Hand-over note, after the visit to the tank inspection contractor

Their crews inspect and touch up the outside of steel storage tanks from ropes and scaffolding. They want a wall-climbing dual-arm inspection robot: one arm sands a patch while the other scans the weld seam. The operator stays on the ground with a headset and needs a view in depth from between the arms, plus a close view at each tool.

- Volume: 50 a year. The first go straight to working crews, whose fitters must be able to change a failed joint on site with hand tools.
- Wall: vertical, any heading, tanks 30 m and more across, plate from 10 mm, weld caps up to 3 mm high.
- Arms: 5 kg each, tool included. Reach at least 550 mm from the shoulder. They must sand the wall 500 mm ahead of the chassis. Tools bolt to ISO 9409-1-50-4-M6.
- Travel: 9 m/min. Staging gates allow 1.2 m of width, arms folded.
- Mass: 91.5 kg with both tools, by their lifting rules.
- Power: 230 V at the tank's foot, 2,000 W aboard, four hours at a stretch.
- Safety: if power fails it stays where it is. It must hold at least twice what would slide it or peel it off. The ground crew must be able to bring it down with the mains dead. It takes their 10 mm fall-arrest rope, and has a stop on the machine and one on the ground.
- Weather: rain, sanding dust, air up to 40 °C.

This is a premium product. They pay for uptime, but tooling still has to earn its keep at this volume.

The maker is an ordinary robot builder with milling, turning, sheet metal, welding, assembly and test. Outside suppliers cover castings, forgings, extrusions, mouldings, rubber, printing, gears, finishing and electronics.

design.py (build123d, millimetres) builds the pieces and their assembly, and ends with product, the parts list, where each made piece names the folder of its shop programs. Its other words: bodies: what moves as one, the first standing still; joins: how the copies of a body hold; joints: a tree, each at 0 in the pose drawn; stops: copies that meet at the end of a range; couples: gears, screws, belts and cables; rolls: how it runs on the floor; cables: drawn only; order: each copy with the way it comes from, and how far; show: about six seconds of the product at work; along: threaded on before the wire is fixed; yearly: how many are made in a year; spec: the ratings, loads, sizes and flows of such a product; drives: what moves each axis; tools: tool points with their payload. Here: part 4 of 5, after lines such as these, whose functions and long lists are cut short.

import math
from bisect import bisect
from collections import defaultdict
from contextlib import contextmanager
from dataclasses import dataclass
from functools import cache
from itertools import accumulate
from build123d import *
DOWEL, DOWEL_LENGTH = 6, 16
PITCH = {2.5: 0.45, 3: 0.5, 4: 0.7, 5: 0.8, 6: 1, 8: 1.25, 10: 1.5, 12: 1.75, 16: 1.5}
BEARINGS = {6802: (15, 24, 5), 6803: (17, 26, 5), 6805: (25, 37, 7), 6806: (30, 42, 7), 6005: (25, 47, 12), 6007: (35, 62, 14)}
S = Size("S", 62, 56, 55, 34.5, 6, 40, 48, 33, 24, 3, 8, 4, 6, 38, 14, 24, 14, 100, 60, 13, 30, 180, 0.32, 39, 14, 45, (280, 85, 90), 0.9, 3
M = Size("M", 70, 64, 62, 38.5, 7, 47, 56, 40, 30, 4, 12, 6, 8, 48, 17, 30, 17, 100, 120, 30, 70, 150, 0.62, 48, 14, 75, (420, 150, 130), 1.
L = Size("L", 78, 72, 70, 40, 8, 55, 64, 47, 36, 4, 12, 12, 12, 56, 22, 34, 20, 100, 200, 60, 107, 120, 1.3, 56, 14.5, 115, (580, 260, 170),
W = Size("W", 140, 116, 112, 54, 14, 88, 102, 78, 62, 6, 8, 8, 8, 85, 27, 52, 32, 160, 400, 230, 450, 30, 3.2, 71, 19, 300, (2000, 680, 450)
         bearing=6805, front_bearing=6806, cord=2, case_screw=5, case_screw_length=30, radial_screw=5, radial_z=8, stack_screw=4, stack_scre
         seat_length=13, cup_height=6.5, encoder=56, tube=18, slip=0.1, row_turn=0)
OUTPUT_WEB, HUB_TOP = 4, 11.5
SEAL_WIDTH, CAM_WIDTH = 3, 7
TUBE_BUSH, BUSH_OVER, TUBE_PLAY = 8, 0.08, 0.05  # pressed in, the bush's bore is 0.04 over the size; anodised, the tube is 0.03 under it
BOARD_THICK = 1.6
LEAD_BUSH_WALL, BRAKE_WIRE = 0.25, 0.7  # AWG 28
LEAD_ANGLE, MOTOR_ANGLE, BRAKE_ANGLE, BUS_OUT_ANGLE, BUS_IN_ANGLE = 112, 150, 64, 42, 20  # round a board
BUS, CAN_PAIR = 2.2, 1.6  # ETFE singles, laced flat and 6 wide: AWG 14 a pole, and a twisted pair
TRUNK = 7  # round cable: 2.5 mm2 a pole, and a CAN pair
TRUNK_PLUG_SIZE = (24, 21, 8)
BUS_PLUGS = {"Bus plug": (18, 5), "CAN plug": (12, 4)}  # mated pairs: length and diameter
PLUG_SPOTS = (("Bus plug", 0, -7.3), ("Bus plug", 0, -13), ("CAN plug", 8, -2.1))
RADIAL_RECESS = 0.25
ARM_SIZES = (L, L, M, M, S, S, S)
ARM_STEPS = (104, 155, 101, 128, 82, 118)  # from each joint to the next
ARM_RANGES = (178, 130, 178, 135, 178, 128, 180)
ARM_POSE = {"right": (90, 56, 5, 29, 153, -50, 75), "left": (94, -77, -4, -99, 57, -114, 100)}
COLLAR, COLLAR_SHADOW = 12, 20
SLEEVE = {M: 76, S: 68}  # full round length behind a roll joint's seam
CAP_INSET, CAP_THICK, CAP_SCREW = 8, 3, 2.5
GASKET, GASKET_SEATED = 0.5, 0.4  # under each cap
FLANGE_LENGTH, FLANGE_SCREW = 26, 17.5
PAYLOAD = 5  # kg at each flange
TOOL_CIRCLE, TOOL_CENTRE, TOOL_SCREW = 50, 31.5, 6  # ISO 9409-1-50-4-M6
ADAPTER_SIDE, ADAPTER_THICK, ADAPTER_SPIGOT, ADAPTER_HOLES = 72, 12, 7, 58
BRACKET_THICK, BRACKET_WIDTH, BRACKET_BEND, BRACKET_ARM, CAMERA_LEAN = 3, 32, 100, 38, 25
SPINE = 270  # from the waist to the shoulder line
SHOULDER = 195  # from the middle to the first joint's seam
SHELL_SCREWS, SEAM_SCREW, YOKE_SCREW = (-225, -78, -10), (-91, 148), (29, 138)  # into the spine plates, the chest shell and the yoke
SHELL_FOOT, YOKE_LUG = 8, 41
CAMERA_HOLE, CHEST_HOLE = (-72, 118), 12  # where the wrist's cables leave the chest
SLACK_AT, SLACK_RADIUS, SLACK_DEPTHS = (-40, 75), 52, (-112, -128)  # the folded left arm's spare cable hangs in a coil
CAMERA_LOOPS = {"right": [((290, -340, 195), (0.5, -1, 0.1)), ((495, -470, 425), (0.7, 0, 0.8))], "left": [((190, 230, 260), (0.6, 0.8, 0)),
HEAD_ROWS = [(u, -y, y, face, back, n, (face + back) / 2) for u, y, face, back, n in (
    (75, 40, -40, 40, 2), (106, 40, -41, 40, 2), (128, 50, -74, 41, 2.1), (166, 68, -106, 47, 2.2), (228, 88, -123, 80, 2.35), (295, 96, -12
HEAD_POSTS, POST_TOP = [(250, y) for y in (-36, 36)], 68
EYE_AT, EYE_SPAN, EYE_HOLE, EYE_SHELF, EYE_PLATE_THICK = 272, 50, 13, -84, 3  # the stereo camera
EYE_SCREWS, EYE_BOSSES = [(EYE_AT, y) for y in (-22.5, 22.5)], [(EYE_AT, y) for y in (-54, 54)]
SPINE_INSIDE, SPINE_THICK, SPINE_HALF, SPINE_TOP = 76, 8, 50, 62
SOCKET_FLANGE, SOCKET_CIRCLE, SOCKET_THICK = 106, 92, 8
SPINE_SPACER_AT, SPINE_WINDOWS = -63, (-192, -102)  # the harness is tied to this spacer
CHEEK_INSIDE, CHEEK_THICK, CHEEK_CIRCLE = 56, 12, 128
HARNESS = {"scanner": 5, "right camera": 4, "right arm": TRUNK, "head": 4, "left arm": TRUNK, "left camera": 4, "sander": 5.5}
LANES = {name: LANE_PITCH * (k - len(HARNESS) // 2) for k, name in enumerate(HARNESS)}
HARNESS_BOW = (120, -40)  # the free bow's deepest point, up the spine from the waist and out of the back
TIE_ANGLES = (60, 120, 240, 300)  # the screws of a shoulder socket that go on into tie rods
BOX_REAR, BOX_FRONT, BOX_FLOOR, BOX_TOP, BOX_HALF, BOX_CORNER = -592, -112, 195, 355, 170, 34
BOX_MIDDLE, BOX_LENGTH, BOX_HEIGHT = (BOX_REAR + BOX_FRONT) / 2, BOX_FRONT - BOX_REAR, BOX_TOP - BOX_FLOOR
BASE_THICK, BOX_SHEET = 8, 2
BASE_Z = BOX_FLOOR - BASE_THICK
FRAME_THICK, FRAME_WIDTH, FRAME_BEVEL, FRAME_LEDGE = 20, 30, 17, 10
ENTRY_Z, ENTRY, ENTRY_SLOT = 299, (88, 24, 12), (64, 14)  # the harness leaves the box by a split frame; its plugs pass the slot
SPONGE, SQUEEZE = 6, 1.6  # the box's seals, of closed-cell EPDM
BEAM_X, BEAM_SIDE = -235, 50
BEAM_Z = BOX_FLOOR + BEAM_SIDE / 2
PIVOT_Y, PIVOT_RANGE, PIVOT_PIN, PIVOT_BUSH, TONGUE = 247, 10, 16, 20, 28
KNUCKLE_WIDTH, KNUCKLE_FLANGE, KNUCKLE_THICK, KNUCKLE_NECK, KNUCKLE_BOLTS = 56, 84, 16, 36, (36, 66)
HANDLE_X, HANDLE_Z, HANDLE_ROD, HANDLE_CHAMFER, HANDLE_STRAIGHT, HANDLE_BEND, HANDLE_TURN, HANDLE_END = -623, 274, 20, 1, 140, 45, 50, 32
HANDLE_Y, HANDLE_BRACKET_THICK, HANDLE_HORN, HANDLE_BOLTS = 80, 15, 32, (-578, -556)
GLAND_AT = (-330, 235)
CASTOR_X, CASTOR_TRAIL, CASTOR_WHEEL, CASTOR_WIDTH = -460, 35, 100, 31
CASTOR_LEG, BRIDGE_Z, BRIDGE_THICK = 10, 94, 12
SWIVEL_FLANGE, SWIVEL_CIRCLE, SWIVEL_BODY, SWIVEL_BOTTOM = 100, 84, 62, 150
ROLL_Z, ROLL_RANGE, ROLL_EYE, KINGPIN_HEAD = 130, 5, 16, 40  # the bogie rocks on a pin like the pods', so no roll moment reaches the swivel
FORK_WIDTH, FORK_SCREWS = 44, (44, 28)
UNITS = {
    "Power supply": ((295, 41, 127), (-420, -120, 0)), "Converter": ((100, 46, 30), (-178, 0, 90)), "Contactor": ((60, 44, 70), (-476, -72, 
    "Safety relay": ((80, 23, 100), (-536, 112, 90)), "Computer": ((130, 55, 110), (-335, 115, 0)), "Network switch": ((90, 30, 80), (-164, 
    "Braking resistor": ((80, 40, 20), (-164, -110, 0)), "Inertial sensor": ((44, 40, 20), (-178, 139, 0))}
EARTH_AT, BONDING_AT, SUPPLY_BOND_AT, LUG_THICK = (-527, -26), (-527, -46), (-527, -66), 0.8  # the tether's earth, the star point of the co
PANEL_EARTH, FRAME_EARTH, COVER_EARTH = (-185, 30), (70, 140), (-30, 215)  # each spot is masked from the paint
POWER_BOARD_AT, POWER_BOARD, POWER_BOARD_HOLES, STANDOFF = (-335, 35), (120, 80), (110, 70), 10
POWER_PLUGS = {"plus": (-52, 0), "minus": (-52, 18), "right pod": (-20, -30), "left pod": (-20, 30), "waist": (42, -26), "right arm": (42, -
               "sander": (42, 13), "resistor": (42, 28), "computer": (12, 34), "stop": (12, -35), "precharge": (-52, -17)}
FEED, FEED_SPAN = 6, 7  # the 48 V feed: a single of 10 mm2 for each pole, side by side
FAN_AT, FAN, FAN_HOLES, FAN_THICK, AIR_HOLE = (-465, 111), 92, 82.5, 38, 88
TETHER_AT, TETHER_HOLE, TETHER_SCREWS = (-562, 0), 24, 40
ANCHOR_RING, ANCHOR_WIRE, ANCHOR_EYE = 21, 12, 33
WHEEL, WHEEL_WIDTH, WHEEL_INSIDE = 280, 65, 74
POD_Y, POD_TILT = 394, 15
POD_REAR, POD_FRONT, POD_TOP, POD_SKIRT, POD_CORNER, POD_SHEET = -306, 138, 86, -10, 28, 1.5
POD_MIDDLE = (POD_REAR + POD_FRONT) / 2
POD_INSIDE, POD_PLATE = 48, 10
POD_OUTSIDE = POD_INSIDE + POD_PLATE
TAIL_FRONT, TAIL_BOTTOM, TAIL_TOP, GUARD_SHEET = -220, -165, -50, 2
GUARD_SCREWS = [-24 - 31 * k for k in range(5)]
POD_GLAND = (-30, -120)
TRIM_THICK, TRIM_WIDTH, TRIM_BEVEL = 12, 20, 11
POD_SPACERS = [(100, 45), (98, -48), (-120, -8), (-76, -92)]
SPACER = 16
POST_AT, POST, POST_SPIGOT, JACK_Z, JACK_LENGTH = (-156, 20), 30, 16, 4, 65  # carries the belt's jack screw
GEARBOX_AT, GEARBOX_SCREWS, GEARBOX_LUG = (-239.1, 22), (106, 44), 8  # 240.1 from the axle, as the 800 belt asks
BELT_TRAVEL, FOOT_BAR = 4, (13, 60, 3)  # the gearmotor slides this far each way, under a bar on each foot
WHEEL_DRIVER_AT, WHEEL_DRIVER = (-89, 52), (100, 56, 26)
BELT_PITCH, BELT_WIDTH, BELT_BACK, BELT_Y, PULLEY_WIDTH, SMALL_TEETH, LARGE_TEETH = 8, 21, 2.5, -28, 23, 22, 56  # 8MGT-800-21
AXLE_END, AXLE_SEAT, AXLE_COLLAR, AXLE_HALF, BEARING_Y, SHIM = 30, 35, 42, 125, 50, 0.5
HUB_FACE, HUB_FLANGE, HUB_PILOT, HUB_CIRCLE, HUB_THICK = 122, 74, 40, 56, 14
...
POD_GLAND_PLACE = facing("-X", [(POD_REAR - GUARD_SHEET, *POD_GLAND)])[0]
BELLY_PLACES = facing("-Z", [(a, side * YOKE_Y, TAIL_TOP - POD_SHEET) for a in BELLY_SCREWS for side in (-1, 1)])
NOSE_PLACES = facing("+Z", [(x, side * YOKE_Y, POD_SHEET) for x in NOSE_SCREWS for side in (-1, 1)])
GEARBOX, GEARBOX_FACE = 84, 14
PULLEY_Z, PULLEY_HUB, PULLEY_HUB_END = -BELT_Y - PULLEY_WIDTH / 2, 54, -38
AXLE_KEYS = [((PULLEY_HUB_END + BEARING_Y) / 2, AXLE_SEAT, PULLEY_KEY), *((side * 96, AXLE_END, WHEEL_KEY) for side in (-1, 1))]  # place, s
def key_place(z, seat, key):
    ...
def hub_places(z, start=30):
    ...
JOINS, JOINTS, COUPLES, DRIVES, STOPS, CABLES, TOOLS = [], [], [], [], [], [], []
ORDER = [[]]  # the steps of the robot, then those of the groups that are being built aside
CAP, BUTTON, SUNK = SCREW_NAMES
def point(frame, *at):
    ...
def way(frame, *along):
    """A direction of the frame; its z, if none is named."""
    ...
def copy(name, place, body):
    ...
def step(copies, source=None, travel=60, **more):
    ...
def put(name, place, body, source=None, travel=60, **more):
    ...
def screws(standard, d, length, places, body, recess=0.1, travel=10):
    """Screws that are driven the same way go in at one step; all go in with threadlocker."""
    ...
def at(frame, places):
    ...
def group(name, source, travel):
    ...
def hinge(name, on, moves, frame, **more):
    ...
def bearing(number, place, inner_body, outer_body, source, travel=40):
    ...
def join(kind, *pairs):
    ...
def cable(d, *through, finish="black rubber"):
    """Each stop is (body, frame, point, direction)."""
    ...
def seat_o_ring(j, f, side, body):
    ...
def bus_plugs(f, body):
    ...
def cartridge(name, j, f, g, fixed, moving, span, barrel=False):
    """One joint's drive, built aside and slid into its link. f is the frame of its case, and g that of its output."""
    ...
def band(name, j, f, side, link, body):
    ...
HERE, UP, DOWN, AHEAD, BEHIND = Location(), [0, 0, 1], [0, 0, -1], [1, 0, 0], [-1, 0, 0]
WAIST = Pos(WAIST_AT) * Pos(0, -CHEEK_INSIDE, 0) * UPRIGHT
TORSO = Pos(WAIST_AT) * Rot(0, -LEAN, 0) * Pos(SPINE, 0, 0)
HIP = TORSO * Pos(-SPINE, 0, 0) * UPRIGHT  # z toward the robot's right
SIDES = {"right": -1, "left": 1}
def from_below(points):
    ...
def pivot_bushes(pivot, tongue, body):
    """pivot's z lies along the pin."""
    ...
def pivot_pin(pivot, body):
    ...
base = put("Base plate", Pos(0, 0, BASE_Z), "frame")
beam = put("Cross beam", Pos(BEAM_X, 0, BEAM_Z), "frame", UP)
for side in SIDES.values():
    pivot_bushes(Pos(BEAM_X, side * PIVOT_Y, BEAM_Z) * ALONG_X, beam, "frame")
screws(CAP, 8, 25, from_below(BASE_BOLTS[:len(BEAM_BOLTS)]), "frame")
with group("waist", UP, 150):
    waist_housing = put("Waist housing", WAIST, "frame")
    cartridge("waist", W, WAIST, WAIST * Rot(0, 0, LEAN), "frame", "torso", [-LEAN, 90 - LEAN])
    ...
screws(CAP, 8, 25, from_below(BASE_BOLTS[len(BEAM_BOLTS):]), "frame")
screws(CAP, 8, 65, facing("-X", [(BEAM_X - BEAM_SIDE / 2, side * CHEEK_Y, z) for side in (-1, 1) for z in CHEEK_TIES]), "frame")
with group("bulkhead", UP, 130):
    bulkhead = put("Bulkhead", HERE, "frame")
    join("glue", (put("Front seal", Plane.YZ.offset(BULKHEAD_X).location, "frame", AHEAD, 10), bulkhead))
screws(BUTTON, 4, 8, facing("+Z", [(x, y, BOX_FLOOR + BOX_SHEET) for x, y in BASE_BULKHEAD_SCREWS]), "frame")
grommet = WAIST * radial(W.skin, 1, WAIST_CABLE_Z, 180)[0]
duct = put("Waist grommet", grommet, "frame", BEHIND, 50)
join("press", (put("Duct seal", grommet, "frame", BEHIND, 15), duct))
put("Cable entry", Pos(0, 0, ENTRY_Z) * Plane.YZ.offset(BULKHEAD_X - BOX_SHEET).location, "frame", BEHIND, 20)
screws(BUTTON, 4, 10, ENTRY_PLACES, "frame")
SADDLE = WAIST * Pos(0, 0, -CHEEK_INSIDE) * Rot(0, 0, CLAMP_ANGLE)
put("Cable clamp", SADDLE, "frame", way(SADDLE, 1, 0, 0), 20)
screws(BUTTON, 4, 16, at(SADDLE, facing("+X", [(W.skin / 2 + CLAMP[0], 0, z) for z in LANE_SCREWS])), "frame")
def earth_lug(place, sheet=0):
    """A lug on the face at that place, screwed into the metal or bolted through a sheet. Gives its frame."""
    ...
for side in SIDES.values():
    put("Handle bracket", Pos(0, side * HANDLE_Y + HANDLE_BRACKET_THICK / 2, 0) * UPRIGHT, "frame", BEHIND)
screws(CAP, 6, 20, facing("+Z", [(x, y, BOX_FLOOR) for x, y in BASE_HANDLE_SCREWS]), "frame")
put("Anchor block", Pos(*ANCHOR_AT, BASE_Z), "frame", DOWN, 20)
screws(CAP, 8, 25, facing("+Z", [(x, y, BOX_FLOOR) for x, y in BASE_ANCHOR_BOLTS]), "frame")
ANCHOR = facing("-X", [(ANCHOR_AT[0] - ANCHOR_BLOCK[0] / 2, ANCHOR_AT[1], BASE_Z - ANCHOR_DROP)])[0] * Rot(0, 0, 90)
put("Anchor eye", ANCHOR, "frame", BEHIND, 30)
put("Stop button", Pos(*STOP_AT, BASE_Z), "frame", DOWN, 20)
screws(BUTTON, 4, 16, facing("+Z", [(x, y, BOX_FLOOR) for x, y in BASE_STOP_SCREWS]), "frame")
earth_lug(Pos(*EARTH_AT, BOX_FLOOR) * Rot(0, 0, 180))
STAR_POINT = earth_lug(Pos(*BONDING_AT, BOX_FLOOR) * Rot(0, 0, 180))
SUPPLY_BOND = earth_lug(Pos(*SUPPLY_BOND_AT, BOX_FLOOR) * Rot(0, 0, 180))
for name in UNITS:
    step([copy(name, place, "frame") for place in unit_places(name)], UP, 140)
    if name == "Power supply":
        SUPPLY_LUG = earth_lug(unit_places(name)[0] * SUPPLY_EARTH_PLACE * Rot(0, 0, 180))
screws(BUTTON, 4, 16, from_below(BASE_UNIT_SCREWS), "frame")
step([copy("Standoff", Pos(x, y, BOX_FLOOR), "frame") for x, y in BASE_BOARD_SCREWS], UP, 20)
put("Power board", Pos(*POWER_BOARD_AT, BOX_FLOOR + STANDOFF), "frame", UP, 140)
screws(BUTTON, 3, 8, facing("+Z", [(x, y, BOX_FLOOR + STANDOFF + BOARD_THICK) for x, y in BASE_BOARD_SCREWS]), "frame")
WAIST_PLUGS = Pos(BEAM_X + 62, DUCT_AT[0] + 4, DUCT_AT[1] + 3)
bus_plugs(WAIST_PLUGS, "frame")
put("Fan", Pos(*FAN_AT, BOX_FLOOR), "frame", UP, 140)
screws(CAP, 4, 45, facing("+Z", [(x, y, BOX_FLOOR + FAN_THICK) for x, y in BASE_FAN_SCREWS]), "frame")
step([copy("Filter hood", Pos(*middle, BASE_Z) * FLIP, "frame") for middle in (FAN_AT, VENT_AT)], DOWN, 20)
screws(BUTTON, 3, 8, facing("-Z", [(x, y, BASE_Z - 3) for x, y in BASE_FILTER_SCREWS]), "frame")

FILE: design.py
put("Tether connector", Pos(*TETHER_AT, BASE_Z), "frame", DOWN, 16)
screws(BUTTON, 4, 12, facing("-Z", [(x, y, BASE_Z - 4) for x, y in BASE_TETHER_SCREWS]), "frame")

# ---- castor
SWIVEL = Pos(CASTOR_X, 0, 0)
ROLL = SWIVEL * Pos(0, 0, ROLL_Z) * ALONG_X


def magnets(f, body, count, kind):
    yoke = put(f"{kind} yoke", f, body)
    blocks = [copy("Magnet" if (count - k) % 2 else "Side magnet", f * place, body) for k, place in enumerate(magnet_places(count))]
    step(blocks[::2], DOWN, 30)
    step(blocks[1::2], DOWN, 30)
    join("glue", *((block, yoke) for block in blocks))  # in a clamping jig; each block's north lies a quarter turn on from its neighbour's
    with group(f"{body} pan", DOWN, 50):
        cover = put("Magnet cover", f, body)
        for side in (f * UPRIGHT, f * Rot(0, 0, 180) * UPRIGHT):
            join("weld", (put("Magnet skid", side * Pos(0, 0, MAGNET_COVER_HALF), body, way(side), 10), cover))
    resin = put(f"{kind} potting", f, body, in_place="poured")  # the pan goes on full of wet resin
    join("glue", (resin, cover), (resin, yoke))


with group("swivel", DOWN, 30):
    swivel = put("Swivel housing", SWIVEL, "frame")
    swivel_bearings = [bearing(6005, SWIVEL * Pos(0, 0, SWIVEL_BOTTOM), "castor", "frame", DOWN, 20)]
    put("Kingpin spacer", SWIVEL, "castor", UP, 30)
    swivel_bearings.append(bearing(6005, SWIVEL * Pos(0, 0, BASE_Z - BEARINGS[6005][2]), "castor", "frame", UP, 20))
    kingpin = put("Kingpin", SWIVEL, "castor", DOWN)
    pivot_bushes(ROLL, kingpin, "castor")
    put("Kingpin washer", SWIVEL * Pos(0, 0, BASE_Z), "castor", UP, 10)
    screws(BUTTON, 8, 16, [SWIVEL * Pos(0, 0, BASE_Z + 2)], "castor")
    join("press", *(pair for inner, outer in swivel_bearings for pair in ((inner, kingpin), (outer, swivel))))
screws(CAP, 6, 16, at(SWIVEL, swivel_places(BASE_Z - 8, down=True)), "frame")
LEGS = {name: SWIVEL * Pos(-CASTOR_TRAIL, side * CASTOR_LEG_Y, 0) * Rot(0, 0, 90 + 90 * side) * UPRIGHT for name, side in SIDES.items()}
with group("bogie", DOWN, 40):
    put("Castor bridge", SWIVEL * Pos(0, 0, BRIDGE_Z), "bogie")
    fork = put("Castor fork", SWIVEL, "bogie", UP, 20)
    screws(CAP, 6, 25, at(SWIVEL, facing("-Z", grid(*FORK_SCREWS, BRIDGE_Z))), "bogie")
    step([copy("Castor leg", leg, "bogie") for leg in LEGS.values()], DOWN, 20)
    screws(CAP, 6, 25, at(SWIVEL, facing("+Z", [(x - CASTOR_TRAIL, side * (CASTOR_LEG_Y + CASTOR_LEG / 2), BRIDGE_TOP) for x in LEG_SCREWS for side in (-1, 1)])), "bogie")
pivot_pin(ROLL, "bogie")
hinge("castor", "frame", "castor", SWIVEL, holds_by="load")
hinge("castor roll", "castor", "bogie", ROLL, range=[-ROLL_RANGE, ROLL_RANGE], holds_by="load")
STOPS += [{"joint": "castor roll", "at": angle, "between": [fork, kingpin]} for angle in (-ROLL_RANGE, ROLL_RANGE)]
ROLLING = []


# ---- drive pods
def gland(place, wall, body):
    put("Cable gland", place, body, way(place), 15)
    put("Gland nut", place * Pos(0, 0, -wall) * FLIP, body, way(place, 0, 0, -1), 8)


PODS = {}
for name, side in SIDES.items():
    pod, wheels, pulley = f"{name} pod", f"{name} wheels", f"{name} pulley"
    PODS[name] = tilted = Pos(0, side * POD_Y, WHEEL / 2) * TILT
    f = tilted * UPRIGHT  # a, h, and z toward the robot's right
    out, back, gearbox = way(f), way(f, 0, 0, -1), f * Pos(*GEARBOX_AT, 0)
    pivot = Pos(BEAM_X, side * PIVOT_Y, BEAM_Z)
    with group(pod, [0, side, 0], 120):
        plates = {1: put("Pod plate", f * Pos(0, 0, -POD_OUTSIDE), pod)}
        step([copy("Insert M8", f * Pos(a, h, -POD_OUTSIDE), pod) for a, h in knuckle_bolts()], back, 15)
        step([copy("Pod spacer", f * Pos(a, h, -POD_INSIDE), pod) for a, h in POD_SPACERS], out)
        screws(BUTTON, 6, 20, at(f, facing("-Z", [(a, h, -POD_OUTSIDE) for a, h in POD_SPACERS])), pod)
        step(gearmotor := [copy("Gearmotor", gearbox, pod), copy("Gearmotor shaft", gearbox, pulley)], out, 110)
        step([copy("Foot bar", gearbox * Pos(end * GEARBOX_SCREWS[0] / 2, 0, GEARBOX_LUG - POD_INSIDE), pod) for end in (-1, 1)], out, 70)
        screws(CAP, 6, 20, at(f, facing("+Z", [(a, h, GEARBOX_LUG + FOOT_BAR[2] - POD_INSIDE) for a, h in GEARBOX_SPOTS])), pod)
        join("press", (put("Tension post", f * Pos(*POST_AT, 0), pod, out, 30), plates[1]))
        put("Wheel driver", f * Pos(*WHEEL_DRIVER_AT, -POD_INSIDE), pod, out, 110)
        screws(CAP, 4, 12, at(f, facing("+Z", [(a, h, 4 - POD_INSIDE) for a, h in WHEEL_DRIVER_SCREWS])), pod)
        jack = f * facing("+X", [(GEARBOX_AT[0] + GEARBOX / 2 + JACK_LENGTH, POST_AT[1], JACK_Z)])[0]
        put("Jack screw", jack, pod, way(jack), JACK_LENGTH + 10)
        small = put("Small pulley", gearbox, pulley, out, 40)
        put("Pulley washer", gearbox * Pos(0, 0, PULLEY_Z + PULLEY_WIDTH + 1.5), pulley, out, 10)
        screws(BUTTON, 6, 12, [gearbox * Pos(0, 0, PULLEY_Z + PULLEY_WIDTH + 3.5)], pulley)
        ends, bearings = [f * FLIP, f], []
        for end in ends:
            if end is f:
                with group(f"{name} axle", out, 200):
                    axle = put("Axle", f, wheels)
                    put("Key 80", f * key_place(*AXLE_KEYS[0]), wheels, way(f, 1, 0, 0), 15)
                    large = put("Large pulley", f, wheels, out, 170)
                    join("press", (large, axle))  # slid on warm
                    put("Shim ring", f * Pos(0, 0, BEARING_Y - SHIM), wheels, out, 90)  # picked to suit the plates' distance
                belt = put("Belt", f, pod, in_place="wound")  # an endless belt, laid over both pulleys from the open side; its teeth aren't drawn
                plates[-1] = put("Belt plate", f * Pos(0, 0, POD_INSIDE), pod, out, 90)
                step([copy("Insert M8", f * Pos(a, h, POD_OUTSIDE) * FLIP, pod) for a, h in knuckle_bolts()], out, 15)
                screws(BUTTON, 6, 20, at(f, facing("+Z", [(a, h, POD_OUTSIDE) for a, h in POD_SPACERS])), pod)
            with group(f"{name} axle bearing {len(bearings) + 1}", way(end), 90):
                housing = put("Bearing housing", end, pod)
                bearings.append(bearing(6007, end * Pos(0, 0, BEARING_Y), wheels, pod, way(end, 0, 0, -1), 25))
                join("press", (bearings[-1][1], housing))
            screws(BUTTON, 5, 16, at(end, housing_places(POD_OUTSIDE + 8)), pod)
        join("press", *((inner, axle) for inner, _ in bearings))
        put("Pod cover", tilted, pod, way(tilted), 110)
        screws(BUTTON, 4, 8, at(tilted, POD_COVER_PLACES), pod)
        put("Belt guard", tilted, pod, way(tilted, 0, 0, -1), 130)
        screws(BUTTON, 4, 8, at(tilted, BELLY_PLACES), pod)
        put("Pod nose", f * NOSE_PLACE, pod, way(f * NOSE_PLACE), 20)
        screws(BUTTON, 4, 8, at(f * NOSE_PLACE, NOSE_PLACES), pod)
        with group(f"{name} guard", way(tilted, 0, 0, -1), 170):
            put("Motor guard", tilted, pod)
            gland(tilted * POD_GLAND_PLACE, GUARD_SHEET, pod)
            put("Guard strip", tilted * Pos(POD_REAR, 0, GUARD_SCREWS[0]) * Plane.YZ.location, pod, way(tilted, 1, 0, 0), 10)
            screws(BUTTON, 4, 8, at(tilted, GUARD_TOP_PLACES), pod)
        screws(BUTTON, 4, 8, at(tilted, GUARD_PLACES), pod)
        for turn in (0, 180):
            trim = tilted * Pos(POD_MIDDLE, 0, 0) * Rot(0, 0, turn) * UPRIGHT * Pos(0, 0, POD_OUTSIDE)
            put("Pod trim", trim, pod, way(trim), 80)
            screws(SUNK, 3, 20, at(trim, facing("+Z", [(a, h, TRIM_THICK) for a, h in TRIM_SCREWS])), pod)
        knuckle_frame = pivot * Rot(0, 0, 90 * side) * UPRIGHT
        step(dowels := [copy("Dowel", f * Pos(a, h, side * POD_OUTSIDE - DOWEL_LENGTH / 2), pod) for a, h in knuckle_dowels()], [0, -side, 0], 20)
        join("press", *((dowel, plates[-side]) for dowel in dowels))
        knuckle = put("Knuckle", knuckle_frame, pod, [0, -side, 0], 30)
        screws(CAP, 8, 25, at(knuckle_frame, facing("-X", [(KNUCKLE_FACE - KNUCKLE_THICK, y, z) for z, y, _ in grid(*KNUCKLE_BOLTS)])), pod)
        block = Pos(BEAM_X, side * (POD_Y + POD_OUTSIDE), BEAM_Z) * Rot(0, 0, 90 + 90 * side) * UPRIGHT
        put("Eye block", block, pod, way(block), 30)
        screws(CAP, 8, 45, at(block, facing("+Z", grid(*KNUCKLE_BOLTS, EYE_BLOCK - 8))), pod)
        put("Lifting eye", block * Pos(0, KNUCKLE_FLANGE / 2, EYE_OUT) * ALONG_Y, pod, UP, 30)
        screws(CAP, 4, 12, [block * Pos(0, EYE_LOCK, EYE_OUT + 18)], pod)  # its tip locks the eye
        tyres = []
        for end in ends:
            put("Key 45", end * key_place(*AXLE_KEYS[2]), wheels, way(end, 1, 0, 0), 15)
            put("Wheel hub", end, wheels, way(end), 70)
            put("Axle washer", end * Pos(0, 0, AXLE_HALF + 1), wheels, way(end), 10)
            screws(BUTTON, 8, 20, [end * Pos(0, 0, AXLE_HALF + 4)], wheels)
            with group(f"{name} wheel {len(tyres) + 1}", way(end), 70):
                rim = put("Rim", end, wheels)
                tyres.append(put("Tyre", end * Pos(0, 0, WHEEL_INSIDE + WHEEL_WIDTH / 2), wheels, way(end), 70))
                join("glue", (tyres[-1], rim))
            screws(BUTTON, 8, 25, at(end, hub_places(HUB_FACE + RIM_BOSS_THICK)), wheels)
    pivot_pin(pivot * ALONG_X, pod)
    hinge(f"{name} pivot", "frame", pod, pivot * ALONG_X, range=[-PIVOT_RANGE, PIVOT_RANGE], holds_by="load")
    STOPS += [{"joint": f"{name} pivot", "at": angle, "between": [knuckle, beam]} for angle in (-PIVOT_RANGE, PIVOT_RANGE)]
    hinge(wheels, pod, wheels, f * FLIP)
    hinge(pulley, pod, pulley, gearbox * FLIP)
    COUPLES.append({"follows": pulley, "drive": wheels, "between": [small, large], "belt": belt})
    DRIVES.append({"joint": wheels, "by": gearmotor, "rated": 220, "peak": 400, "speed": 70, "brake": True})
    ROLLING.append([wheels, *tyres])

# ---- torso and head
waist_hub = put("Waist hub", HIP * Pos(0, 0, CHEEK_INSIDE), "torso", way(HIP), 30)
join("press", (put("Hub plug", HIP * Pos(0, 0, CHEEK_INSIDE), "torso", way(HIP), 15), waist_hub))
SPINES = {"right": TORSO * UPRIGHT, "left": TORSO * UPRIGHT * FLIP}
for name, f in SPINES.items():
    put("Spine plate", f * Pos(0, 0, SPINE_INSIDE), "torso", way(f), 30)
    screws(CAP, 6, 25 if name == "right" else 14, at(f * Pos(-SPINE, 0, 0), output_places(W, SPINE_OUTSIDE)), "torso")
put("Spine spacer", SPINES["left"] * Pos(SPINE_SPACER_AT, 0, -SPINE_INSIDE), "torso", way(TORSO), 80)
screws(CAP, 6, 20, [f * Pos(SPINE_SPACER_AT, 0, SPINE_OUTSIDE) for f in SPINES.values()], "torso")
put("Yoke beam", TORSO * ALONG_X * Pos(0, 0, SPINE_TOP), "torso", way(TORSO, 1, 0, 0), 30)
screws(BUTTON, 5, 20, at(TORSO, facing("+X", [(NECK_FLOOR, y * SPINE_MIDDLE, z) for y in (-1, 1) for z in YOKE_BEAM_SCREWS])), "torso")
for angle in TIE_ANGLES:
    put("Spine spacer", SPINES["right"] * socket_places(-SPINE_INSIDE, [angle])[0], "torso", way(TORSO, 0, 0, 180 - angle), 30)
SOCKETS = {}
for name, f in SPINES.items():
    SOCKETS[name] = put("Shoulder socket", f * Pos(0, 0, SHOULDER), "torso", way(f), 30)
    screws(CAP, 6, 16, at(f, socket_places(SPINE_OUTSIDE + SOCKET_THICK, (0, 180))), "torso")
    screws(CAP, 6, 30, at(f, socket_places(SPINE_OUTSIDE + SOCKET_THICK, TIE_ANGLES)), "torso")
    put("Hip cap", f * Pos(-SPINE, 0, 0), "torso", way(f), 40)
    screws(CAP, 4, 10, at(f * Pos(-SPINE, 0, 0), hip_places(SPINE_OUTSIDE + 4)), "torso", travel=30)


def inserts(shell, places):
    step(copies := [copy("Insert M4", TORSO * place, "torso") for place in places], way(TORSO * places[0]), 12)
    join("press", *((insert, shell) for insert in copies))  # knurled, and melted in


with group("yoke", way(TORSO, 1, 0, 0), 100):
    inserts(put("Yoke", TORSO, "torso"), pair_places(YOKE_SCREW, YOKE_LUG))
with group("head", way(TORSO, 1, 0, 0), 50):
    head = put("Head", TORSO, "torso")
    inserts(head, facing("-X", [(HEAD_ROWS[0][0], y, z) for y, z in NECK_SPOTS]))
    inserts(head, facing("+Z", [(u, y, EYE_SHELF) for u, y in EYE_BOSSES]))
    with group("eyes", way(TORSO), 40):
        put("Eye plate", TORSO * Pos(0, 0, EYE_SHELF), "torso")
        put("Stereo camera", TORSO * Pos(EYE_AT, 0, EYE_SHELF), "torso", way(TORSO, 0, 0, -1), 20)
        screws(BUTTON, 3, 8, at(TORSO, facing("+Z", [(u, y, EYE_SHELF + EYE_PLATE_THICK) for u, y in EYE_SCREWS])), "torso")
        step([copy("Hood pillar", TORSO * Pos(u, y, EYE_SHELF + EYE_PLATE_THICK), "torso") for u, y in HEAD_POSTS], way(TORSO), 20)
        screws(BUTTON, 4, 10, at(TORSO, facing("-Z", [(u, y, EYE_SHELF) for u, y in HEAD_POSTS])), "torso")
    screws(BUTTON, 4, 10, at(TORSO, facing("+Z", [(u, y, EYE_SHELF + EYE_PLATE_THICK) for u, y in EYE_BOSSES])), "torso")
screws(CAP, 4, 20, at(TORSO, facing("-X", [(SPINE_TOP, y, z) for y, z in NECK_SPOTS])), "torso", travel=140)

# ---- arms
LINKS = ("Shoulder link", "Upper arm", "Elbow link", "Forearm", "Wrist link", "Hand link", "Tool flange")
AXES = ("shoulder roll", "shoulder bend", "upper arm roll", "elbow", "forearm roll", "wrist bend", "tool roll")
ARMS = {}


def arm_frames(name):
    """For each joint: the body that it moves, that link's frame, the body before it, and the frames of its case and output."""
    link, fixed, frames = TORSO * Rot(0, 0, 90 * SIDES[name]) * Pos(SHOULDER, 0, 0), "torso", []
    for k, (j, angle) in enumerate(zip(ARM_SIZES, ARM_POSE[name])):
        seam, moving = bend_place(j) if k % 2 else ALONG_X, f"{name} {LINKS[k].lower()}"
        f = link * seam if k else SPINES[name] * Pos(0, 0, SHOULDER)
        link = link * (Rot(0, angle, 0) if k % 2 else Rot(angle, 0, 0))
        frames.append((moving, link, fixed, f, link * seam))
        if k < 6:
            link, fixed = link * Pos(ARM_STEPS[k], 0, 0), moving
    return frames

def arm_drive(name, k, before):
    """Joint k goes into the link before it, while its tail is drawn on through the link's neck to the far opening."""
    j, angle, limit, (moving, _, fixed, f, g) = ARM_SIZES[k], ARM_POSE[name][k], ARM_RANGES[k], ARMS[name][k]
    cartridge(f"{name} {AXES[k]}", j, f, g, fixed, moving, [-limit - angle, limit - angle], barrel=k % 2)
    band(f"Band {j.name}" if k else "Shoulder band", j, f, -1, before, fixed)
    put("Cable bush", g, moving, way(g), 15)
    if k % 2 == 0:
        put(f"Output hub {j.name}", g, moving, way(g), 20)
        screws(CAP, j.output_screw, 10, at(g, output_places(j, j.face + OUTPUT_WEB)), moving)
        seat_o_ring(j, g, 1, moving)
        if k < 6:
            bus_plugs(g * plug_place(j), moving)


def fasten_link(name, k, link):
    j, (moving, _, _, _, g) = ARM_SIZES[k], ARMS[name][k]
    if k % 2:
        screws(CAP, j.output_screw, 10, at(g, output_places(j, j.face + OUTPUT_WEB)), moving, travel=20)
        bus_plugs(g * plug_place(j), moving)
        put(f"Cap gasket {j.name}", g * Pos(0, 0, disc_height(j)), moving, way(g), 15)
        put(f"Joint cap {j.name}", g * Pos(0, 0, disc_height(j) + GASKET_SEATED), moving, way(g), 15)
        screws(SUNK, CAP_SCREW, 8, at(g, cap_places(j, disc_height(j) + GASKET_SEATED + CAP_THICK)), moving)
    else:
        screws(SUNK, j.radial_screw, 8, at(g, radial_places(j, j.skin, 1)), moving, RADIAL_RECESS)
        band(f"Band {j.name}" if k else "Shoulder band", j, g, 1, link, moving)


def tool_set(name, flange, g, moving):
    """Camera, adapter and tool on a flange. Gives the frames of the tool and the camera."""
    face = g * Pos(0, 0, FLANGE_LENGTH)
    adapter, tool = face * Pos(0, 0, BRACKET_THICK), face * Pos(0, 0, BRACKET_THICK + ADAPTER_THICK)
    join("press", (put("Dowel", face * Pos(TOOL_CIRCLE / 2, 0, -7), moving, way(g), 20), flange), (put("Flange seal", g, moving, way(g), 15), flange))
    with group(f"{name} wrist camera", way(g), 30):
        put("Camera bracket", face, moving)
        put("Wrist camera", face * CAMERA_PLACE, moving, way(face * CAMERA_PLACE), 20)
        screws(BUTTON, 3, 8, at(face * CAMERA_PLACE, facing("-Z", [(0, y, -BRACKET_THICK) for _, y, _ in CAMERA_SCREWS])), moving)
    put("Tool adapter", adapter, moving, way(g), 25)
    screws(CAP, TOOL_SCREW, 16, at(adapter, tool_places(ADAPTER_THICK - TOOL_SCREW - 1)), moving)
    if name == "left":
        step(sander := [copy("Sander", tool, moving), copy("Sander spindle", tool, "sander pad")], way(g), 15)
        put("Sander pad", tool, "sander pad", way(g), 15)
        hinge("sander", moving, "sander pad", tool)
        DRIVES.append({"joint": "sander", "by": sander, "rated": 0.33, "peak": 0.8, "speed": 60000})
    else:
        put("Scanner", tool, moving, way(g), 15)
    for x, y, _ in adapter_corners(0):
        screws(CAP, 4, 20, at(adapter, facing("-Z", [(x, y, 0)])), moving)
        ORDER[-1][-1] = {"put": ORDER[-1][-1]["put"], "path": [[22 * v for v in way(g, 0, 0, -1)], [40 * v for v in way(g, x, y, 0)]]}
    TOOLS.append({"on": flange, "at": point(face), "payload_kg": PAYLOAD})
    return tool, face * CAMERA_PLACE


HANDS, TRUNK_PLUG = {}, Pos(0, 0, SPINE_INSIDE - 20 - SHOULDER) * Rot(0, -90, 0)
for name in SIDES:
    ARMS[name] = arm_frames(name)
    arm_drive(name, 0, SOCKETS[name])
    first = ARMS[name][0][3]
    join("press", (put("Socket grommet", first * Pos(0, 0, SPINE_OUTSIDE - 4 - SHOULDER), "torso", way(first, 0, 0, -1), 20), SOCKETS[name]))
    put("Trunk plug", first * TRUNK_PLUG, "torso", way(TORSO), 60)
with group("chest", way(TORSO, 0, 0, -1), 70):
    inserts(put("Chest shell", TORSO, "torso"), pair_places(SEAM_SCREW, 0))
put("Back shell", TORSO, "torso", way(TORSO), 70)
screws(CAP, 4, 16, [TORSO * place * Pos(0, 0, SHELL_FOOT) for place in shell_places(-1) + shell_places(1) + pair_places(SEAM_SCREW, 0)], "torso", travel=45)
screws(CAP, 4, 12, at(TORSO, pair_places(YOKE_SCREW, YOKE_LUG + 4)), "torso", travel=15)
for name in SIDES:
    # Each link takes its cartridge on the bench, so that every plug is mated in the open.
    for k, (moving, frame, _, _, g) in enumerate(ARMS[name][:6]):
        with group(moving, way(g), 80 if k % 2 else 26):
            link = put(LINKS[k], frame, moving)
            arm_drive(name, k + 1, link)
        fasten_link(name, k, link)
    moving, _, _, _, g = ARMS[name][6]
    flange = put(LINKS[6], g, moving, way(g), 25)
    fasten_link(name, 6, flange)
    screws(BUTTON, 3, 8, at(g, radial(S.skin, 1, FLANGE_SCREW, 180)), moving)
    HANDS[name] = tool_set(name, flange, g, moving)
put("Hood", TORSO, "torso", way(TORSO, 0.4, 0, 1), 200)
screws(CAP, 4, 12, at(TORSO, facing("+Z", [(u, y, POST_TOP + 4) for u, y in HEAD_POSTS])), "torso", travel=30)

# ---- the box is closed; the frames' feet and rebates are bedded in sealant, and only the cover comes off again
BONDED = {}
for name, side in SIDES.items():
    f = Pos(BOX_MIDDLE, side * FRAME_Y, BOX_FLOOR) * Rot(0, 0, 90 + 90 * side) * UPRIGHT
    panel = Pos(BOX_MIDDLE, side * (BOX_HALF - BOX_SHEET / 2) + BOX_SHEET / 2, BOX_FLOOR) * UPRIGHT
    with group(f"{name} side", UP, 140):
        frame = put("Box frame", f, "frame")
        wall = put("Side panel", panel, "frame", [0, side, 0], 12)
        screws(BUTTON, 3, 8, at(f, facing("+Z", [(x, h, FRAME_THICK) for x, h in PANEL_SCREWS])), "frame")
        gland(facing("+Y" if side > 0 else "-Y", [(GLAND_AT[0], side * BOX_HALF, GLAND_AT[1])])[0], BOX_SHEET, "frame")
        join("glue", (put("Cover seal", f * Pos(0, 0, -SPONGE), "frame", [0, -side, 0], 12), frame),
             (put("Panel seal", panel * Pos(0, 0, BOX_SHEET if side > 0 else -SPONGE), "frame", [0, -side, 0], 30), wall))
        BONDED[f"{name} frame"] = earth_lug(f * Pos(*FRAME_EARTH, 0) * FLIP * Rot(0, 0, 90 - 90 * side))
        BONDED[f"{name} panel"] = earth_lug(panel * Pos(*PANEL_EARTH, 0) * Rot(0, 0, 90) * (Pos(0, 0, BOX_SHEET) if side > 0 else FLIP), BOX_SHEET)
screws(CAP, 6, 20, from_below(BASE_FRAME_SCREWS), "frame")
join("glue", (put("Rear seal", Pos(BOX_REAR + BOX_SHEET - SQUEEZE + SPONGE / 2, 0, BOX_FLOOR), "frame", UP, 20), base))
with group("cover", UP, 180):
    put("Box cover", HERE, "frame")
    BONDED["cover"] = earth_lug(facing("+X", [(BOX_REAR + BOX_SHEET, *COVER_EARTH)])[0] * Rot(0, 0, 180), BOX_SHEET)
screws(BUTTON, 4, 10, BOX_COVER_PLACES, "frame")
put("Handle", Pos(HANDLE_X, 0, HANDLE_Z), "frame", BEHIND)
screws(BUTTON, 6, 30, facing("-X", [(HANDLE_X - HANDLE_ROD / 2, side * HANDLE_Y, HANDLE_Z) for side in (-1, 1)]), "frame")

# ---- the magnets go on last, on a stand that isn't steel
with group("castor magnet", DOWN, 30):
    magnets(SWIVEL * Pos(-CASTOR_TRAIL, 0, YOKE_TOP - YOKE_THICK) * Rot(0, 0, 90), "bogie", CASTOR_MAGNETS, "Castor")
for name, leg in LEGS.items():
    screws(SUNK, 6, 20, at(leg, facing("+Z", [(x * YOKE_END_BOLTS / 2, YOKE_TOP - YOKE_THICK / 2, CASTOR_LEG) for x in (-1, 1)])), "bogie")
    axle = leg * Pos(0, CASTOR_WHEEL / 2, CASTOR_LEG)
    step(wheel := [copy("Castor sleeve", axle, "bogie"), copy("Castor wheel", axle, f"{name} castor wheel")], way(axle), 20)
    screws(BUTTON, 10, 40, [axle * Pos(0, 0, CASTOR_WIDTH - 1)], "bogie")
    hinge(f"{name} castor wheel", "bogie", f"{name} castor wheel", axle)
    ROLLING.append([f"{name} castor wheel", wheel[1]])
for name, side in SIDES.items():
    pod, yoke = f"{name} pod", Pos(0, side * POD_Y, YOKE_TOP - YOKE_THICK)
    with group(f"{name} magnet", DOWN, 30):
        magnets(yoke, pod, POD_MAGNETS, "Magnet")
        screws(BUTTON, 6, 10, at(yoke, yoke_end_places(MAGNET_COVER)), pod)
    screws(CAP, 6, 25, at(yoke, facing("-Z", [(x, y * YOKE_Y, 0) for x in YOKE_BOLTS for y in (-1, 1)])), pod)

# ---------------------------------------------------------------- cables
# Rails:
#   230 V 10 A from the tether connector to the power supply and its input fuse. The breaker, C16 and 30 mA, is in the ground console: it guards the tether too, and is reset there.
#     The earth goes to its own lug on the base plate, from a second lug by wire to the cover, both side panels and both frames, and from a third to the supply's case.
#   48 V 42 A from the power supply, both poles through two safety contactors in series, to the 85 A screw terminals of the power board, whose chopper feeds the braking resistor. Its fused branches, with rated / peak current:
#     each pod 15 A (8.3 / 15): wheel driver -> gearmotor (phases, brake, encoder); waist 15 A (8.3 / 16): driver board W; sander 10 A (7.3), by a lead outside the arm;
#     each arm 25 A (17.5 / 35 with all seven motors at once): trunk plug, then driver boards L, L, M, M, S, S, S in a chain, then the scanner or the sander's controls.
#     Every plug and wire of that chain bears 30 A. Each board has a tail for the bus in and one for the bus out, soldered in when its cartridge is built.
#     Each driver board has a fuse of its own (S 5, M 8, L 10 A), feeds its motor (S 1.3 / 2.9, M 2.5 / 5.8, L 4.2 / 7.4) and brake by side-entry plugs, and reads its two encoder rings.
#     Precharge: the safety relay's instant contact fills the 4.5 mF behind the contactors through 10 ohm on the power board, 0.3 s before they close.
#   24 V 6 A from the converter, ahead of the contactors: computer, switch, safety relay, inertial sensor, fan.
#   24 V 1 A from the console's battery and its hold-to-run rescue key, up the tether and over the power board to the wheel drivers' brake release inputs:
#     with all else dead the wheels then turn, and the robot is let down on its rope against 0.5 kN of rolling and gear drag.
#   5 V by USB from the computer: the stereo camera and the two wrist cameras.
#   CAN: five lines from the computer, one to each pod, each arm and the waist, in their supply cables. Ethernet: tether, computer and scanner to the switch.
#   Stop: the operator's button, wired up the tether, and the stop button in series, two channels each -> safety relay -> a contactor's coil for each channel, the precharge, and the wheel drivers' safe torque off.
#     Both mirror contacts lie in the relay's feedback loop, so a welded contactor bars the restart. Without 48 V every drive is dead and every brake is closed.
X, Y, Z, BACK, DOWNWARD = (1, 0, 0), (0, 1, 0), (0, 0, 1), (-1, 0, 0), (0, 0, -1)
BOARD_TOP = BOX_FLOOR + STANDOFF + BOARD_THICK


def terminal(name, along=0, which=0, across=0):
    return tuple(point(unit_places(name)[which], along, across, UNITS[name][0][2]))


def on_board(plug):
    x, y = POWER_PLUGS[plug]
    return POWER_BOARD_AT[0] + x, POWER_BOARD_AT[1] + y, BOARD_TOP


def arch_over(a, b, top):
    """The stops of a lead that rises from a, crosses at the height top and comes down on b."""
    span = Vector(b[0] - a[0], b[1] - a[1], 0)
    r, along = min(span.length / 2, 22), tuple(span.normalized())
    rise, fall = [(a, Z)] + [((*a[:2], top - r), Z)] * (top - r - a[2] > 3), [((*b[:2], top - r), DOWNWARD)] * (top - r - b[2] > 3) + [(b, DOWNWARD)]
    over = [(tuple(Vector(*a[:2], top) + Vector(along) * s), along) for s in sorted({r, span.length - r})]
    return [("frame", HERE, p, v) for p, v in rise + over + fall]


INLET = (*TETHER_AT, BOX_FLOOR + 6)
for d, a, b, top in (
        (6, INLET, terminal("Power supply", -130), 346), (3, (TETHER_AT[0], -8, INLET[2]), (EARTH_AT[0] - 15, EARTH_AT[1], BOX_FLOOR + 5), 225),
        (5, (TETHER_AT[0] + 7, 3, INLET[2]), terminal("Network switch", -15), 348), (5, terminal("Network switch", -30), terminal("Computer", 48), 335),
        (3, terminal("Power supply", 120), terminal("Converter", -40), 344), (3, terminal("Converter", 30), terminal("Computer", 40), 322),
        (3, terminal("Computer", 32), terminal("Network switch", 0), 341), (3, terminal("Computer", -54), terminal("Safety relay", 31), 327),
        (3, terminal("Computer", -46), (*FAN_AT, BOX_FLOOR + FAN_THICK), 332), (3, (*STOP_LEAD_AT, BASE_Z), terminal("Safety relay", 23), 314),
        (3, (TETHER_AT[0] - 7, 3, INLET[2]), terminal("Safety relay", -31), 317), (3, terminal("Safety relay", 14), on_board("stop"), 337),
        (4, terminal("Safety relay", -13), terminal("Contactor", -4), 322), (4, terminal("Safety relay", -4), terminal("Contactor", 4, 1), 328),
        (3, terminal("Power supply", -100), terminal("Safety relay", -22), 343), (3, terminal("Safety relay", 5), on_board("precharge"), 333),
        (3, (TETHER_AT[0] + 6, -5, INLET[2]), on_board("stop"), 272), (3, terminal("Computer", 20), on_board("computer"), 328),
        (3, terminal("Computer", 56), terminal("Inertial sensor"), 328), (4, on_board("resistor"), terminal("Braking resistor"), 318)):
    cable(d, *arch_over(a, b, top))
for pole, colour, shift in (("plus", "red", -FEED_SPAN / 2), ("minus", "black", FEED_SPAN / 2)):
    for a, b, top in ((terminal("Power supply", -75 + shift), terminal("Contactor", -19, 0, shift), 343), (terminal("Contactor", 12, 0, shift), terminal("Contactor", -12, 1, shift), 291),
                      (terminal("Contactor", 19, 1, -shift), on_board(pole), 291)):
        cable(FEED, *arch_over(a, b, top + shift), finish=f"{colour} rubber")

TETHER_END = (TETHER_AT[0] - 42, 0, BASE_Z - 21)
cable(11, *[("frame", HERE, p, v) for p, v in ((TETHER_END, BACK), ((-660, -70, 150), (-0.1, -1, -0.2)), ((-640, -400, 80), (0.1, -1, -0.2)), ((-610, -760, 6), (0.1, -1, 0)))])
ROPE, ROPE_LOOP = 10, 12  # the fall-arrest rope, with a sewn eye round the anchor's ring
ROPE_TOP = ANCHOR_EYE + ANCHOR_RING
cable(ROPE, *[("frame", ANCHOR, p, v) for p, v in (((0, -ROPE / 2, ROPE_TOP + 45), DOWNWARD), ((0, -ROPE_LOOP, ROPE_TOP), DOWNWARD), ((0, 0, ROPE_TOP - ROPE_LOOP), Y), ((0, ROPE_LOOP, ROPE_TOP), Z),
                                                   ((0, ROPE / 2, ROPE_TOP + 45), Z))],
      *[("frame", HERE, p, v) for p, v in (((-735, -60, 130), (0, -1, -0.3)), ((-705, -400, 40), (0.05, -1, -0.15)), ((-680, -720, ROPE / 2), (0, -1, 0)))], finish="grey fabric")


def earth_wire(start, *between, end):
    cable(3, ("frame", start, (18, 0, 2.6), X), *[("frame", HERE, p, v) for p, v in between], ("frame", end, (18, 0, 2.6), BACK), finish="#9bbf2a rubber")


earth_wire(STAR_POINT, ((-560, -48, 215), Z), ((-556, -44, 320), Z), ((-566, -37, 335), (-1, 0.6, 0)), ((-580, -30, 315), DOWNWARD), end=BONDED["cover"])  # long enough to lift the cover aside
earth_wire(STAR_POINT, ((-577, -75, 215), (0, -1, 0.5)), ((-577, -135, 262), (0, -1, 0.4)), ((-556, -150, 270), (1, -0.6, 0)), end=BONDED["right panel"])
earth_wire(STAR_POINT, ((-562, -36, 225), (-0.2, 0.5, 1)), ((-572, 30, 282), Y), ((-556, 142, 282), (0.2, 1, 0)), ((-542, 163, 268), (0.6, 0.3, -1)), end=BONDED["left panel"])
earth_wire(SUPPLY_BOND, ((-568, -80, 218), (0, -0.8, 1)), end=SUPPLY_LUG)
for name, side in SIDES.items():
    earth_wire(BONDED[f"{name} panel"], ((-525, side * 158, 295), (0.5, -0.3 * side, 1)), ((-495, side * 146, 326), (1, 0, 0.6)), end=BONDED[f"{name} frame"])

for name, side in SIDES.items():
    pod, f, across = f"{name} pod", PODS[name], (0, side, 0)
    x, z = GLAND_AT
    over = [((x - 5, on_board(pod)[1], 250), (1, 0, 0.8)), ((-285, 62 if side > 0 else -40, 280), (1, side * 0.3, 0)), ((-255, side * 92, 275), across), ((-255, side * 128, 268), across),
            ((x + 45, side * 152, 255), (-1, 0, -0.3)), ((x, side * (BOX_HALF - 8), z), across)]
    cable(6, *[("frame", HERE, p, v) for p, v in [(on_board(pod), Z), *over]])
    cable(8, ("frame", HERE, (x, side * (BOX_HALF - 8), z), across), ("frame", HERE, (x, side * (BOX_HALF + 30), z), across), ("frame", HERE, (x - 60, side * 290, 190), (-0.5, side, -0.6)),
          (pod, f, (POD_REAR - 32, *POD_GLAND), X), (pod, f, (POD_REAR + 8, *POD_GLAND), X), (pod, f, (-254, POD_GLAND[0], -70), (1, 0, 1.6)),
          (pod, f, (TAIL_FRONT, -27, -36), (1, 0.2, 0.4)), (pod, f, (-180, -2, -28), (1, 1, 0.4)), (pod, f, (-142, 24, -8), (1, 0.5, 0.9)),
          (pod, f, (WHEEL_DRIVER_AT[0] - 30, 33, WHEEL_DRIVER_AT[1] - WHEEL_DRIVER[1] / 2), Z))
    cable(6, (pod, f, (WHEEL_DRIVER_AT[0] + 25, 33, WHEEL_DRIVER_AT[1] - WHEEL_DRIVER[1] / 2), DOWNWARD), (pod, f, (-140, 27, -40), BACK), (pod, f, (GEARBOX_AT[0] + 14, 27, -40), BACK))


def through_plugs(body, f, before, after):
    """Each wire of a bus, from the stops that before(x, y) gives, through its own plug, to the stop after."""
    for name, x, y in PLUG_SPOTS:
        d, half = BUS if name == "Bus plug" else CAN_PAIR, BUS_PLUGS[name][0] / 2
        cable(d, *before(x - half, y), (body, f, (x - half, y, 0), X))
        cable(d, (body, f, (x + half, y, 0), X), after)


# The waist drive's tail comes through its duct, and is plugged in the box
OVER_BEAM, AT_DUCT = ("frame", WAIST_PLUGS, (-34, -7, 3), X), ("frame", grommet, (0, 0, DUCT + 8), DOWNWARD)
IN_HOUSING = ("frame", grommet, (0, 0, -6), DOWNWARD)
cable(TRUNK, *arch_over(on_board("waist"), (BEAM_X, DUCT_AT[0], 0), DUCT_AT[1] + 12)[:3], OVER_BEAM)
through_plugs("frame", WAIST_PLUGS, lambda x, y: [OVER_BEAM], AT_DUCT)
cable(TRUNK, AT_DUCT, IN_HOUSING)
cable(BUS, IN_HOUSING, *[("frame", WAIST, (x, y, W.z_top - depth), v) for x, y, depth, v in ((-55, 0, 3.5, X), (-32, -24, 6, (0.6, -1, 0)), (0, -40, 7, X), (36, -8, 7.5, Y))],
      ("frame", WAIST * socket_place(W, BUS_IN_ANGLE), (0, 0, 0), Z))


def from_above(start, name, top):
    """Up from a terminal, and over the cross beam toward the cable's lane."""
    return arch_over(start, (BEAM_X + 10, LANES[name], 0), top)[:-2]


def over_waist(name, *start):
    """Out of the box, under the clamp, and in a free bow to its tie on the spine's spacer; the bow is long enough for the torso to lie flat."""
    y, r = LANES[name], HARNESS[name] / 2
    return [*start, *[("frame", HERE, (BULKHEAD_X + x, y, ENTRY_Z), X) for x in (-30, 30)],
            *[("frame", SADDLE * Rot(0, 0, turn), (W.skin / 2 + r, 0, -y), (0, -1, 0)) for turn in (42, 20, 0, -8)],
            ("torso", HIP, (*HARNESS_BOW, -y), (1, -0.5, 0)), ("torso", TORSO, (SPINE_SPACER_AT, y, -SPACER / 2 - r), X)]


cable(HARNESS["head"], *over_waist("head", *from_above(terminal("Computer", -10), "head", 333)), ("torso", TORSO, (SPINE_TOP - 10, 0, 0), X), ("torso", TORSO, (110, 0, 0), X),
      ("torso", TORSO, (EYE_AT - 40, 0, EYE_SHELF - 12), X), ("torso", TORSO, (EYE_AT - 12.5, 0, EYE_SHELF - 12), X))


def room_middle(outline, x):
    """A stop in the middle of a link's neck."""
    here, ahead = (sum(outline(x + dx)[:2]) / 2 for dx in (0, 1))
    return (x, here, 0), (1, ahead - here, 0)

for name, side in SIDES.items():
    frames = ARMS[name]
    first = frames[0][3]
    arm, half = f"{name} arm", TRUNK_PLUG_SIZE[0] / 2
    in_socket = ("torso", first, (0, 0, SPINE_OUTSIDE + 4 - SHOULDER), Z)
    cable(TRUNK, *over_waist(arm, *from_above(on_board(arm), arm, ENTRY_Z)), ("torso", TORSO, (-30, LANES[arm] + 3 * side, -6), (1, 0.2 * side, 0.2)), ("torso", first * TRUNK_PLUG, (-half, 0, 0), X))
    cable(TRUNK, ("torso", first * TRUNK_PLUG, (half, 0, 0), X), in_socket)
    cable(BUS, in_socket, ("torso", first * socket_place(L, BUS_IN_ANGLE), (0, 0, 0), Z))
    for k, j in enumerate(ARM_SIZES):
        (moving, link, fixed, f, g), web = frames[k], j.face + OUTPUT_WEB
        outlet = f * socket_place(j, BUS_OUT_ANGLE)
        tail = [(fixed, outlet, (0, 0, 0), DOWNWARD), (fixed, outlet, (-j.sockets / 2, 0, -8.8), BACK), (fixed, f, (0, 0, j.z_top), Z), (moving, f, (0, 0, web - 2), Z)]
        if k == 6:
            cable(BUS, *tail, (moving, HANDS[name][0], (0, 0, 0), Z))
            continue
        cable(BUS, *tail)
        onto, reach, after = frames[k + 1][3], ARM_STEPS[k], ARM_SIZES[k + 1]
        if k % 2:
            x0, x1, outline = j.skin / 2 + 1, reach - SLEEVE[after], sleeve_outline(*link_sizes(k))
            stops = [(moving, link, *room_middle(outline, x)) for x in (x0, x0 + 0.4 * (x1 - x0))]
            stops.insert(0, (moving, link * neck_duct_place(j), (0, -3, 0), Z))
        else:
            run, outline = reach - after.skin / 2 - COLLAR, barrel_outline(*link_sizes(k))
            stops = [(moving, link, *room_middle(outline, COLLAR + 0.65 * run)), (moving, onto, (-after.body / 2 - 1, -2, after.z_top - 2), (1, -0.2, -0.6)),
                     (moving, onto, (6, -9, after.z_top - 8), (1, 0.4, 0))]
        # The hairpin before a plug lets it be drawn out, and takes up the joint's twist.
        plugs = g * plug_place(j)
        through_plugs(moving, plugs, lambda x, y: [tail[-1], (moving, plugs, (-7, 10 + 0.7 * y, 0), (-1, 0.3, 0)), (moving, plugs, (min(x, -5) - 6, 5 + 0.85 * y, 0), (0, -1, 0))], stops[0])
        cable(BUS, *stops, (moving, onto * socket_place(after, BUS_IN_ANGLE), (0, 0, 0), Z))


def slack_coil(shift):
    turns = [(Vector(1, 0).rotate(Axis.Z, 180 + 90 * k), SLACK_DEPTHS[0] + (SLACK_DEPTHS[1] - SLACK_DEPTHS[0]) * k / 6) for k in range(7)]
    return [("torso", TORSO, tuple(Vector(*SLACK_AT, z) + out * (SLACK_RADIUS + shift)), (-out.Y, out.X, 0)) for out, z in turns]


def wrist_lead(name, lead, start, shift, end):
    """Over the waist, round a spine plate's front edge, out at the chest, and in a loop outside the arm to the wrist."""
    side, hand, d = SIDES[name], ARMS[name][6][0], HARNESS[lead]
    carriers = ("torso", hand) if name == "left" else (ARMS[name][1][0], ARMS[name][3][0])
    hole = ("torso", TORSO, (CAMERA_HOLE[0] - math.copysign(CHEST_HOLE - d - 2, shift) / 2, side * CAMERA_HOLE[1], -72), DOWNWARD)
    cable(d, *over_waist(lead, *start), ("torso", TORSO, (-38 - shift, side * 48, -42), (0, side, -1.2)), ("torso", TORSO, (-50 - shift, side * SPINE_OUTSIDE, -SPINE_HALF - 5), (-0.6, side, 0)), hole)
    cable(d, hole, ("torso", TORSO * Pos(0, 0, -12), *hole[2:]), *slack_coil(shift) * (name == "left"),
          *[(body, HERE, (x + shift, y, z - shift), v) for body, ((x, y, z), v) in zip(carriers, CAMERA_LOOPS[name])], (hand, *end))


FROM_SWITCH = [("frame", HERE, p, v) for p, v in ((terminal("Network switch", 20), Z), ((-166, 92, 310), (-1, -0.4, 0)), ((-225, 25, 311), (0, -1, 0)), ((-185, LANES["scanner"], 305), X))]
wrist_lead("right", "right camera", from_above(terminal("Computer", -25), "right camera", 339), -4, (HANDS["right"][1], (21, 0, 11), BACK))
wrist_lead("right", "scanner", FROM_SWITCH, 4, (HANDS["right"][0], (-30, 0, 26), X))
wrist_lead("left", "left camera", from_above(terminal("Computer", 5), "left camera", 327), -4, (HANDS["left"][1], (21, 0, 11), BACK))
wrist_lead("left", "sander", from_above(on_board("sander"), "sander", ENTRY_Z), 4, (HANDS["left"][0], (0, ADAPTER_SIDE / 2, 10), (0, -1, 0)))

# ---------------------------------------------------------------- the pieces
ALUMINIUM, SHEET, CASTING = "aluminium 6061-T6", "aluminium 5052-H32", "aluminium A356"
BLACK, GREY, WHITE, RED = "black paint", "#85838d paint", "#f2f0ec paint", "#b8302c paint"


def made(name, material, finish, folder=None, **more):
    return {name: {"folder": (folder or name).lower().replace(" ", "_"), "material": material, "finish": finish, **more}}


def bought(name, what, finish="steel", grams=None, material="steel", **more):
    return {name: {"bought": what, "finish": finish, "material": material, **({"grams": grams} if grams else {}), **more}}


def threads(d, depth, places, male=False):
    return [{"male": male, "d": d, "pitch": PITCH[d], "from": point(p), "to": point(p, 0, 0, -depth)} for p in places]


def joint_pieces(j):
    n, (reducer, motor, brake) = j.name, j.grams
    disc = round(0.14 * brake)
    gear = f"strain wave reducer size {j.reducer}, {j.ratio}:1, hollow, cup set with sealed crossed roller bearing for {j.tilt} Nm of tilt, {j.flange} x {j.overall:g} in all, {j.rated} Nm"
    frameless = f"frameless motor {j.stator} x {j.stator_length}, 48 V {j.watts} W"
    safety_brake = f"spring-applied brake {j.brake} x {j.brake_length} with three ears, {j.hold} Nm, 48 V 3 W"
    nonius = f"axial magnetic nonius ring {j.encoder} for iC-MU, two tracks, pole width 1.28"
    return {
        **bought(f"Reducer case {n}", gear, grams=round(0.45 * reducer)),
        **bought(f"Reducer output {n}", gear, grams=round(0.33 * reducer), threads=threads(j.output_screw, j.flange_depth, output_places(j, j.face))),
        **bought(f"Wave generator {n}", gear, grams=round(0.22 * reducer)),
        **bought(f"Stator {n}", frameless, "copper", round(0.78 * motor)),
        **bought(f"Rotor {n}", frameless, grams=round(0.22 * motor)),
        **bought(f"Brake {n}", safety_brake, "blackened steel", brake - disc),
        **bought(f"Brake disc {n}", safety_brake, grams=disc),
        **bought(f"Shaft seal {n}", f"shaft seal {j.hub} x {j.seal} x {SEAL_WIDTH}", "black rubber", 1, "rubber NBR"),
        **bought(f"Lead bush {n}", f"insulating bush, PTFE sleeving {j.lead_hole:g} x {LEAD_BUSH_WALL}", "white plastic", material="PTFE"),
        **bought(f"Motor encoder ring {n}", f"{nonius}, on a hub, bore {j.shaft_end}", "blackened steel", round(j.encoder ** 2 / 95)),
        **bought(f"Output encoder ring {n}", f"{nonius}, bore {j.tube}", "blackened steel", round(j.encoder ** 2 / 105)),
        **bought(f"Tube bush {j.tube}", f"plain bush {j.tube} x {j.tube + 2} x {TUBE_BUSH}, filled PTFE, dry running, bore E8 once pressed in", "#d8cf9a plastic", material="PTFE"),
        **bought(f"Seat O-ring {n}", f"O-ring {j.o_ring:g} x {j.cord}, NBR 70", "black rubber", material="rubber NBR"),
        **made(f"Mounting ring {n}", ALUMINIUM, "aluminium"),
        **made(f"Motor housing {n}", ALUMINIUM, "aluminium"),
        **made(f"Rotor shaft {n}", "alloy steel 42CrMo4", "steel"),
        **made(f"End shield {n}", ALUMINIUM, "aluminium"),
        **made(f"Shield cup {n}", "free-cutting steel 11SMnPb30", "zinc steel"),
        **made(f"Cable tube {n}", ALUMINIUM, "aluminium"),
        **made(f"Driver board {n}", "FR4", "green"),
        **({} if j is W else {
            **made(f"Output hub {n}", ALUMINIUM, "aluminium"),
            **made(f"Joint cap {n}", "PA12", "#26262a paint"),
            **made(f"Cap gasket {n}", "rubber EPDM", "black rubber"),
            **made(f"Band {n}", "silicone", "#c8322f rubber")})}


UNIT_TYPES = {
    "Power supply": ("power supply 230 V to 48 V 2000 W, with fan, input fuse and earth thread", 1950), "Converter": ("DC converter 48 V to 24 V 150 W", 280),
    "Contactor": ("safety contactor 48 V DC 50 A, two poles and a mirror contact, coil 24 V 4 W", 380),
    "Safety relay": ("two-channel safety relay 24 V 3 W, with feedback loop, and instant and on-delayed safety contacts of 6 A", 190),
    "Computer": ("fanless control computer 24 V 45 W, with six CAN ports and USB", 1000), "Network switch": ("Ethernet switch, 5 ports, 24 V 3 W", 240),
    "Braking resistor": ("braking resistor 10 ohm 100 W, aluminium-housed", 150), "Inertial sensor": ("inertial sensor 24 V 1 W, CAN", 50)}
GEARMOTOR = "right-angle planetary servo gearmotor 48 V 400 W, 100:1, back-drivable, with 24 V brake and encoder"
SANDER = "sanding motor, brushless, 48 V 350 W, orbital, with force compliance"
CASTOR = f"castor wheel {CASTOR_WHEEL} x {CASTOR_WIDTH}, with sealed bearings, for 200 kg"
MAGNET_BLOCK = "NdFeB block magnet N48H, {1} x {0} x {2}, nickel-plated".format(*MAGNET)
POTTING = "epoxy potting resin, cold-curing"
PIECES = {
    **{name: piece for j in (S, M, L, W) for name, piece in joint_pieces(j).items()},
    **made("Shoulder band", "silicone", "black rubber", "Band L"),
    **{name: piece for link in LINKS[:6] for name, piece in made(link, CASTING, WHITE).items()},
    **made("Tool flange", ALUMINIUM, "aluminium"), **made("Tool adapter", ALUMINIUM, "aluminium"), **made("Camera bracket", SHEET, BLACK),
    **made("Cable bush", "acetal (POM)", "white plastic"), **made("Waist grommet", "ABS", "black plastic"), **made("Cable clamp", "PA12", "black plastic"),
    **made("Shoulder socket", ALUMINIUM, WHITE), **made("Spine plate", ALUMINIUM, BLACK), **made("Spine spacer", ALUMINIUM, "aluminium"), **made("Yoke beam", ALUMINIUM, BLACK),
    **made("Back shell", "PA12", "#25262b paint"), **made("Chest shell", "PA12", "#25262b paint"), **made("Hip cap", "PA12", "#25262b paint"), **made("Yoke", "PA12", WHITE),
    **made("Head", "PA12", "#0c0c10 paint"), **made("Hood", "PA12", WHITE), **made("Eye plate", SHEET, "aluminium"), **made("Hood pillar", ALUMINIUM, "aluminium"),
    **made("Waist housing", ALUMINIUM, BLACK), **made("Right cheek", ALUMINIUM, BLACK), **made("Left cheek", ALUMINIUM, BLACK),
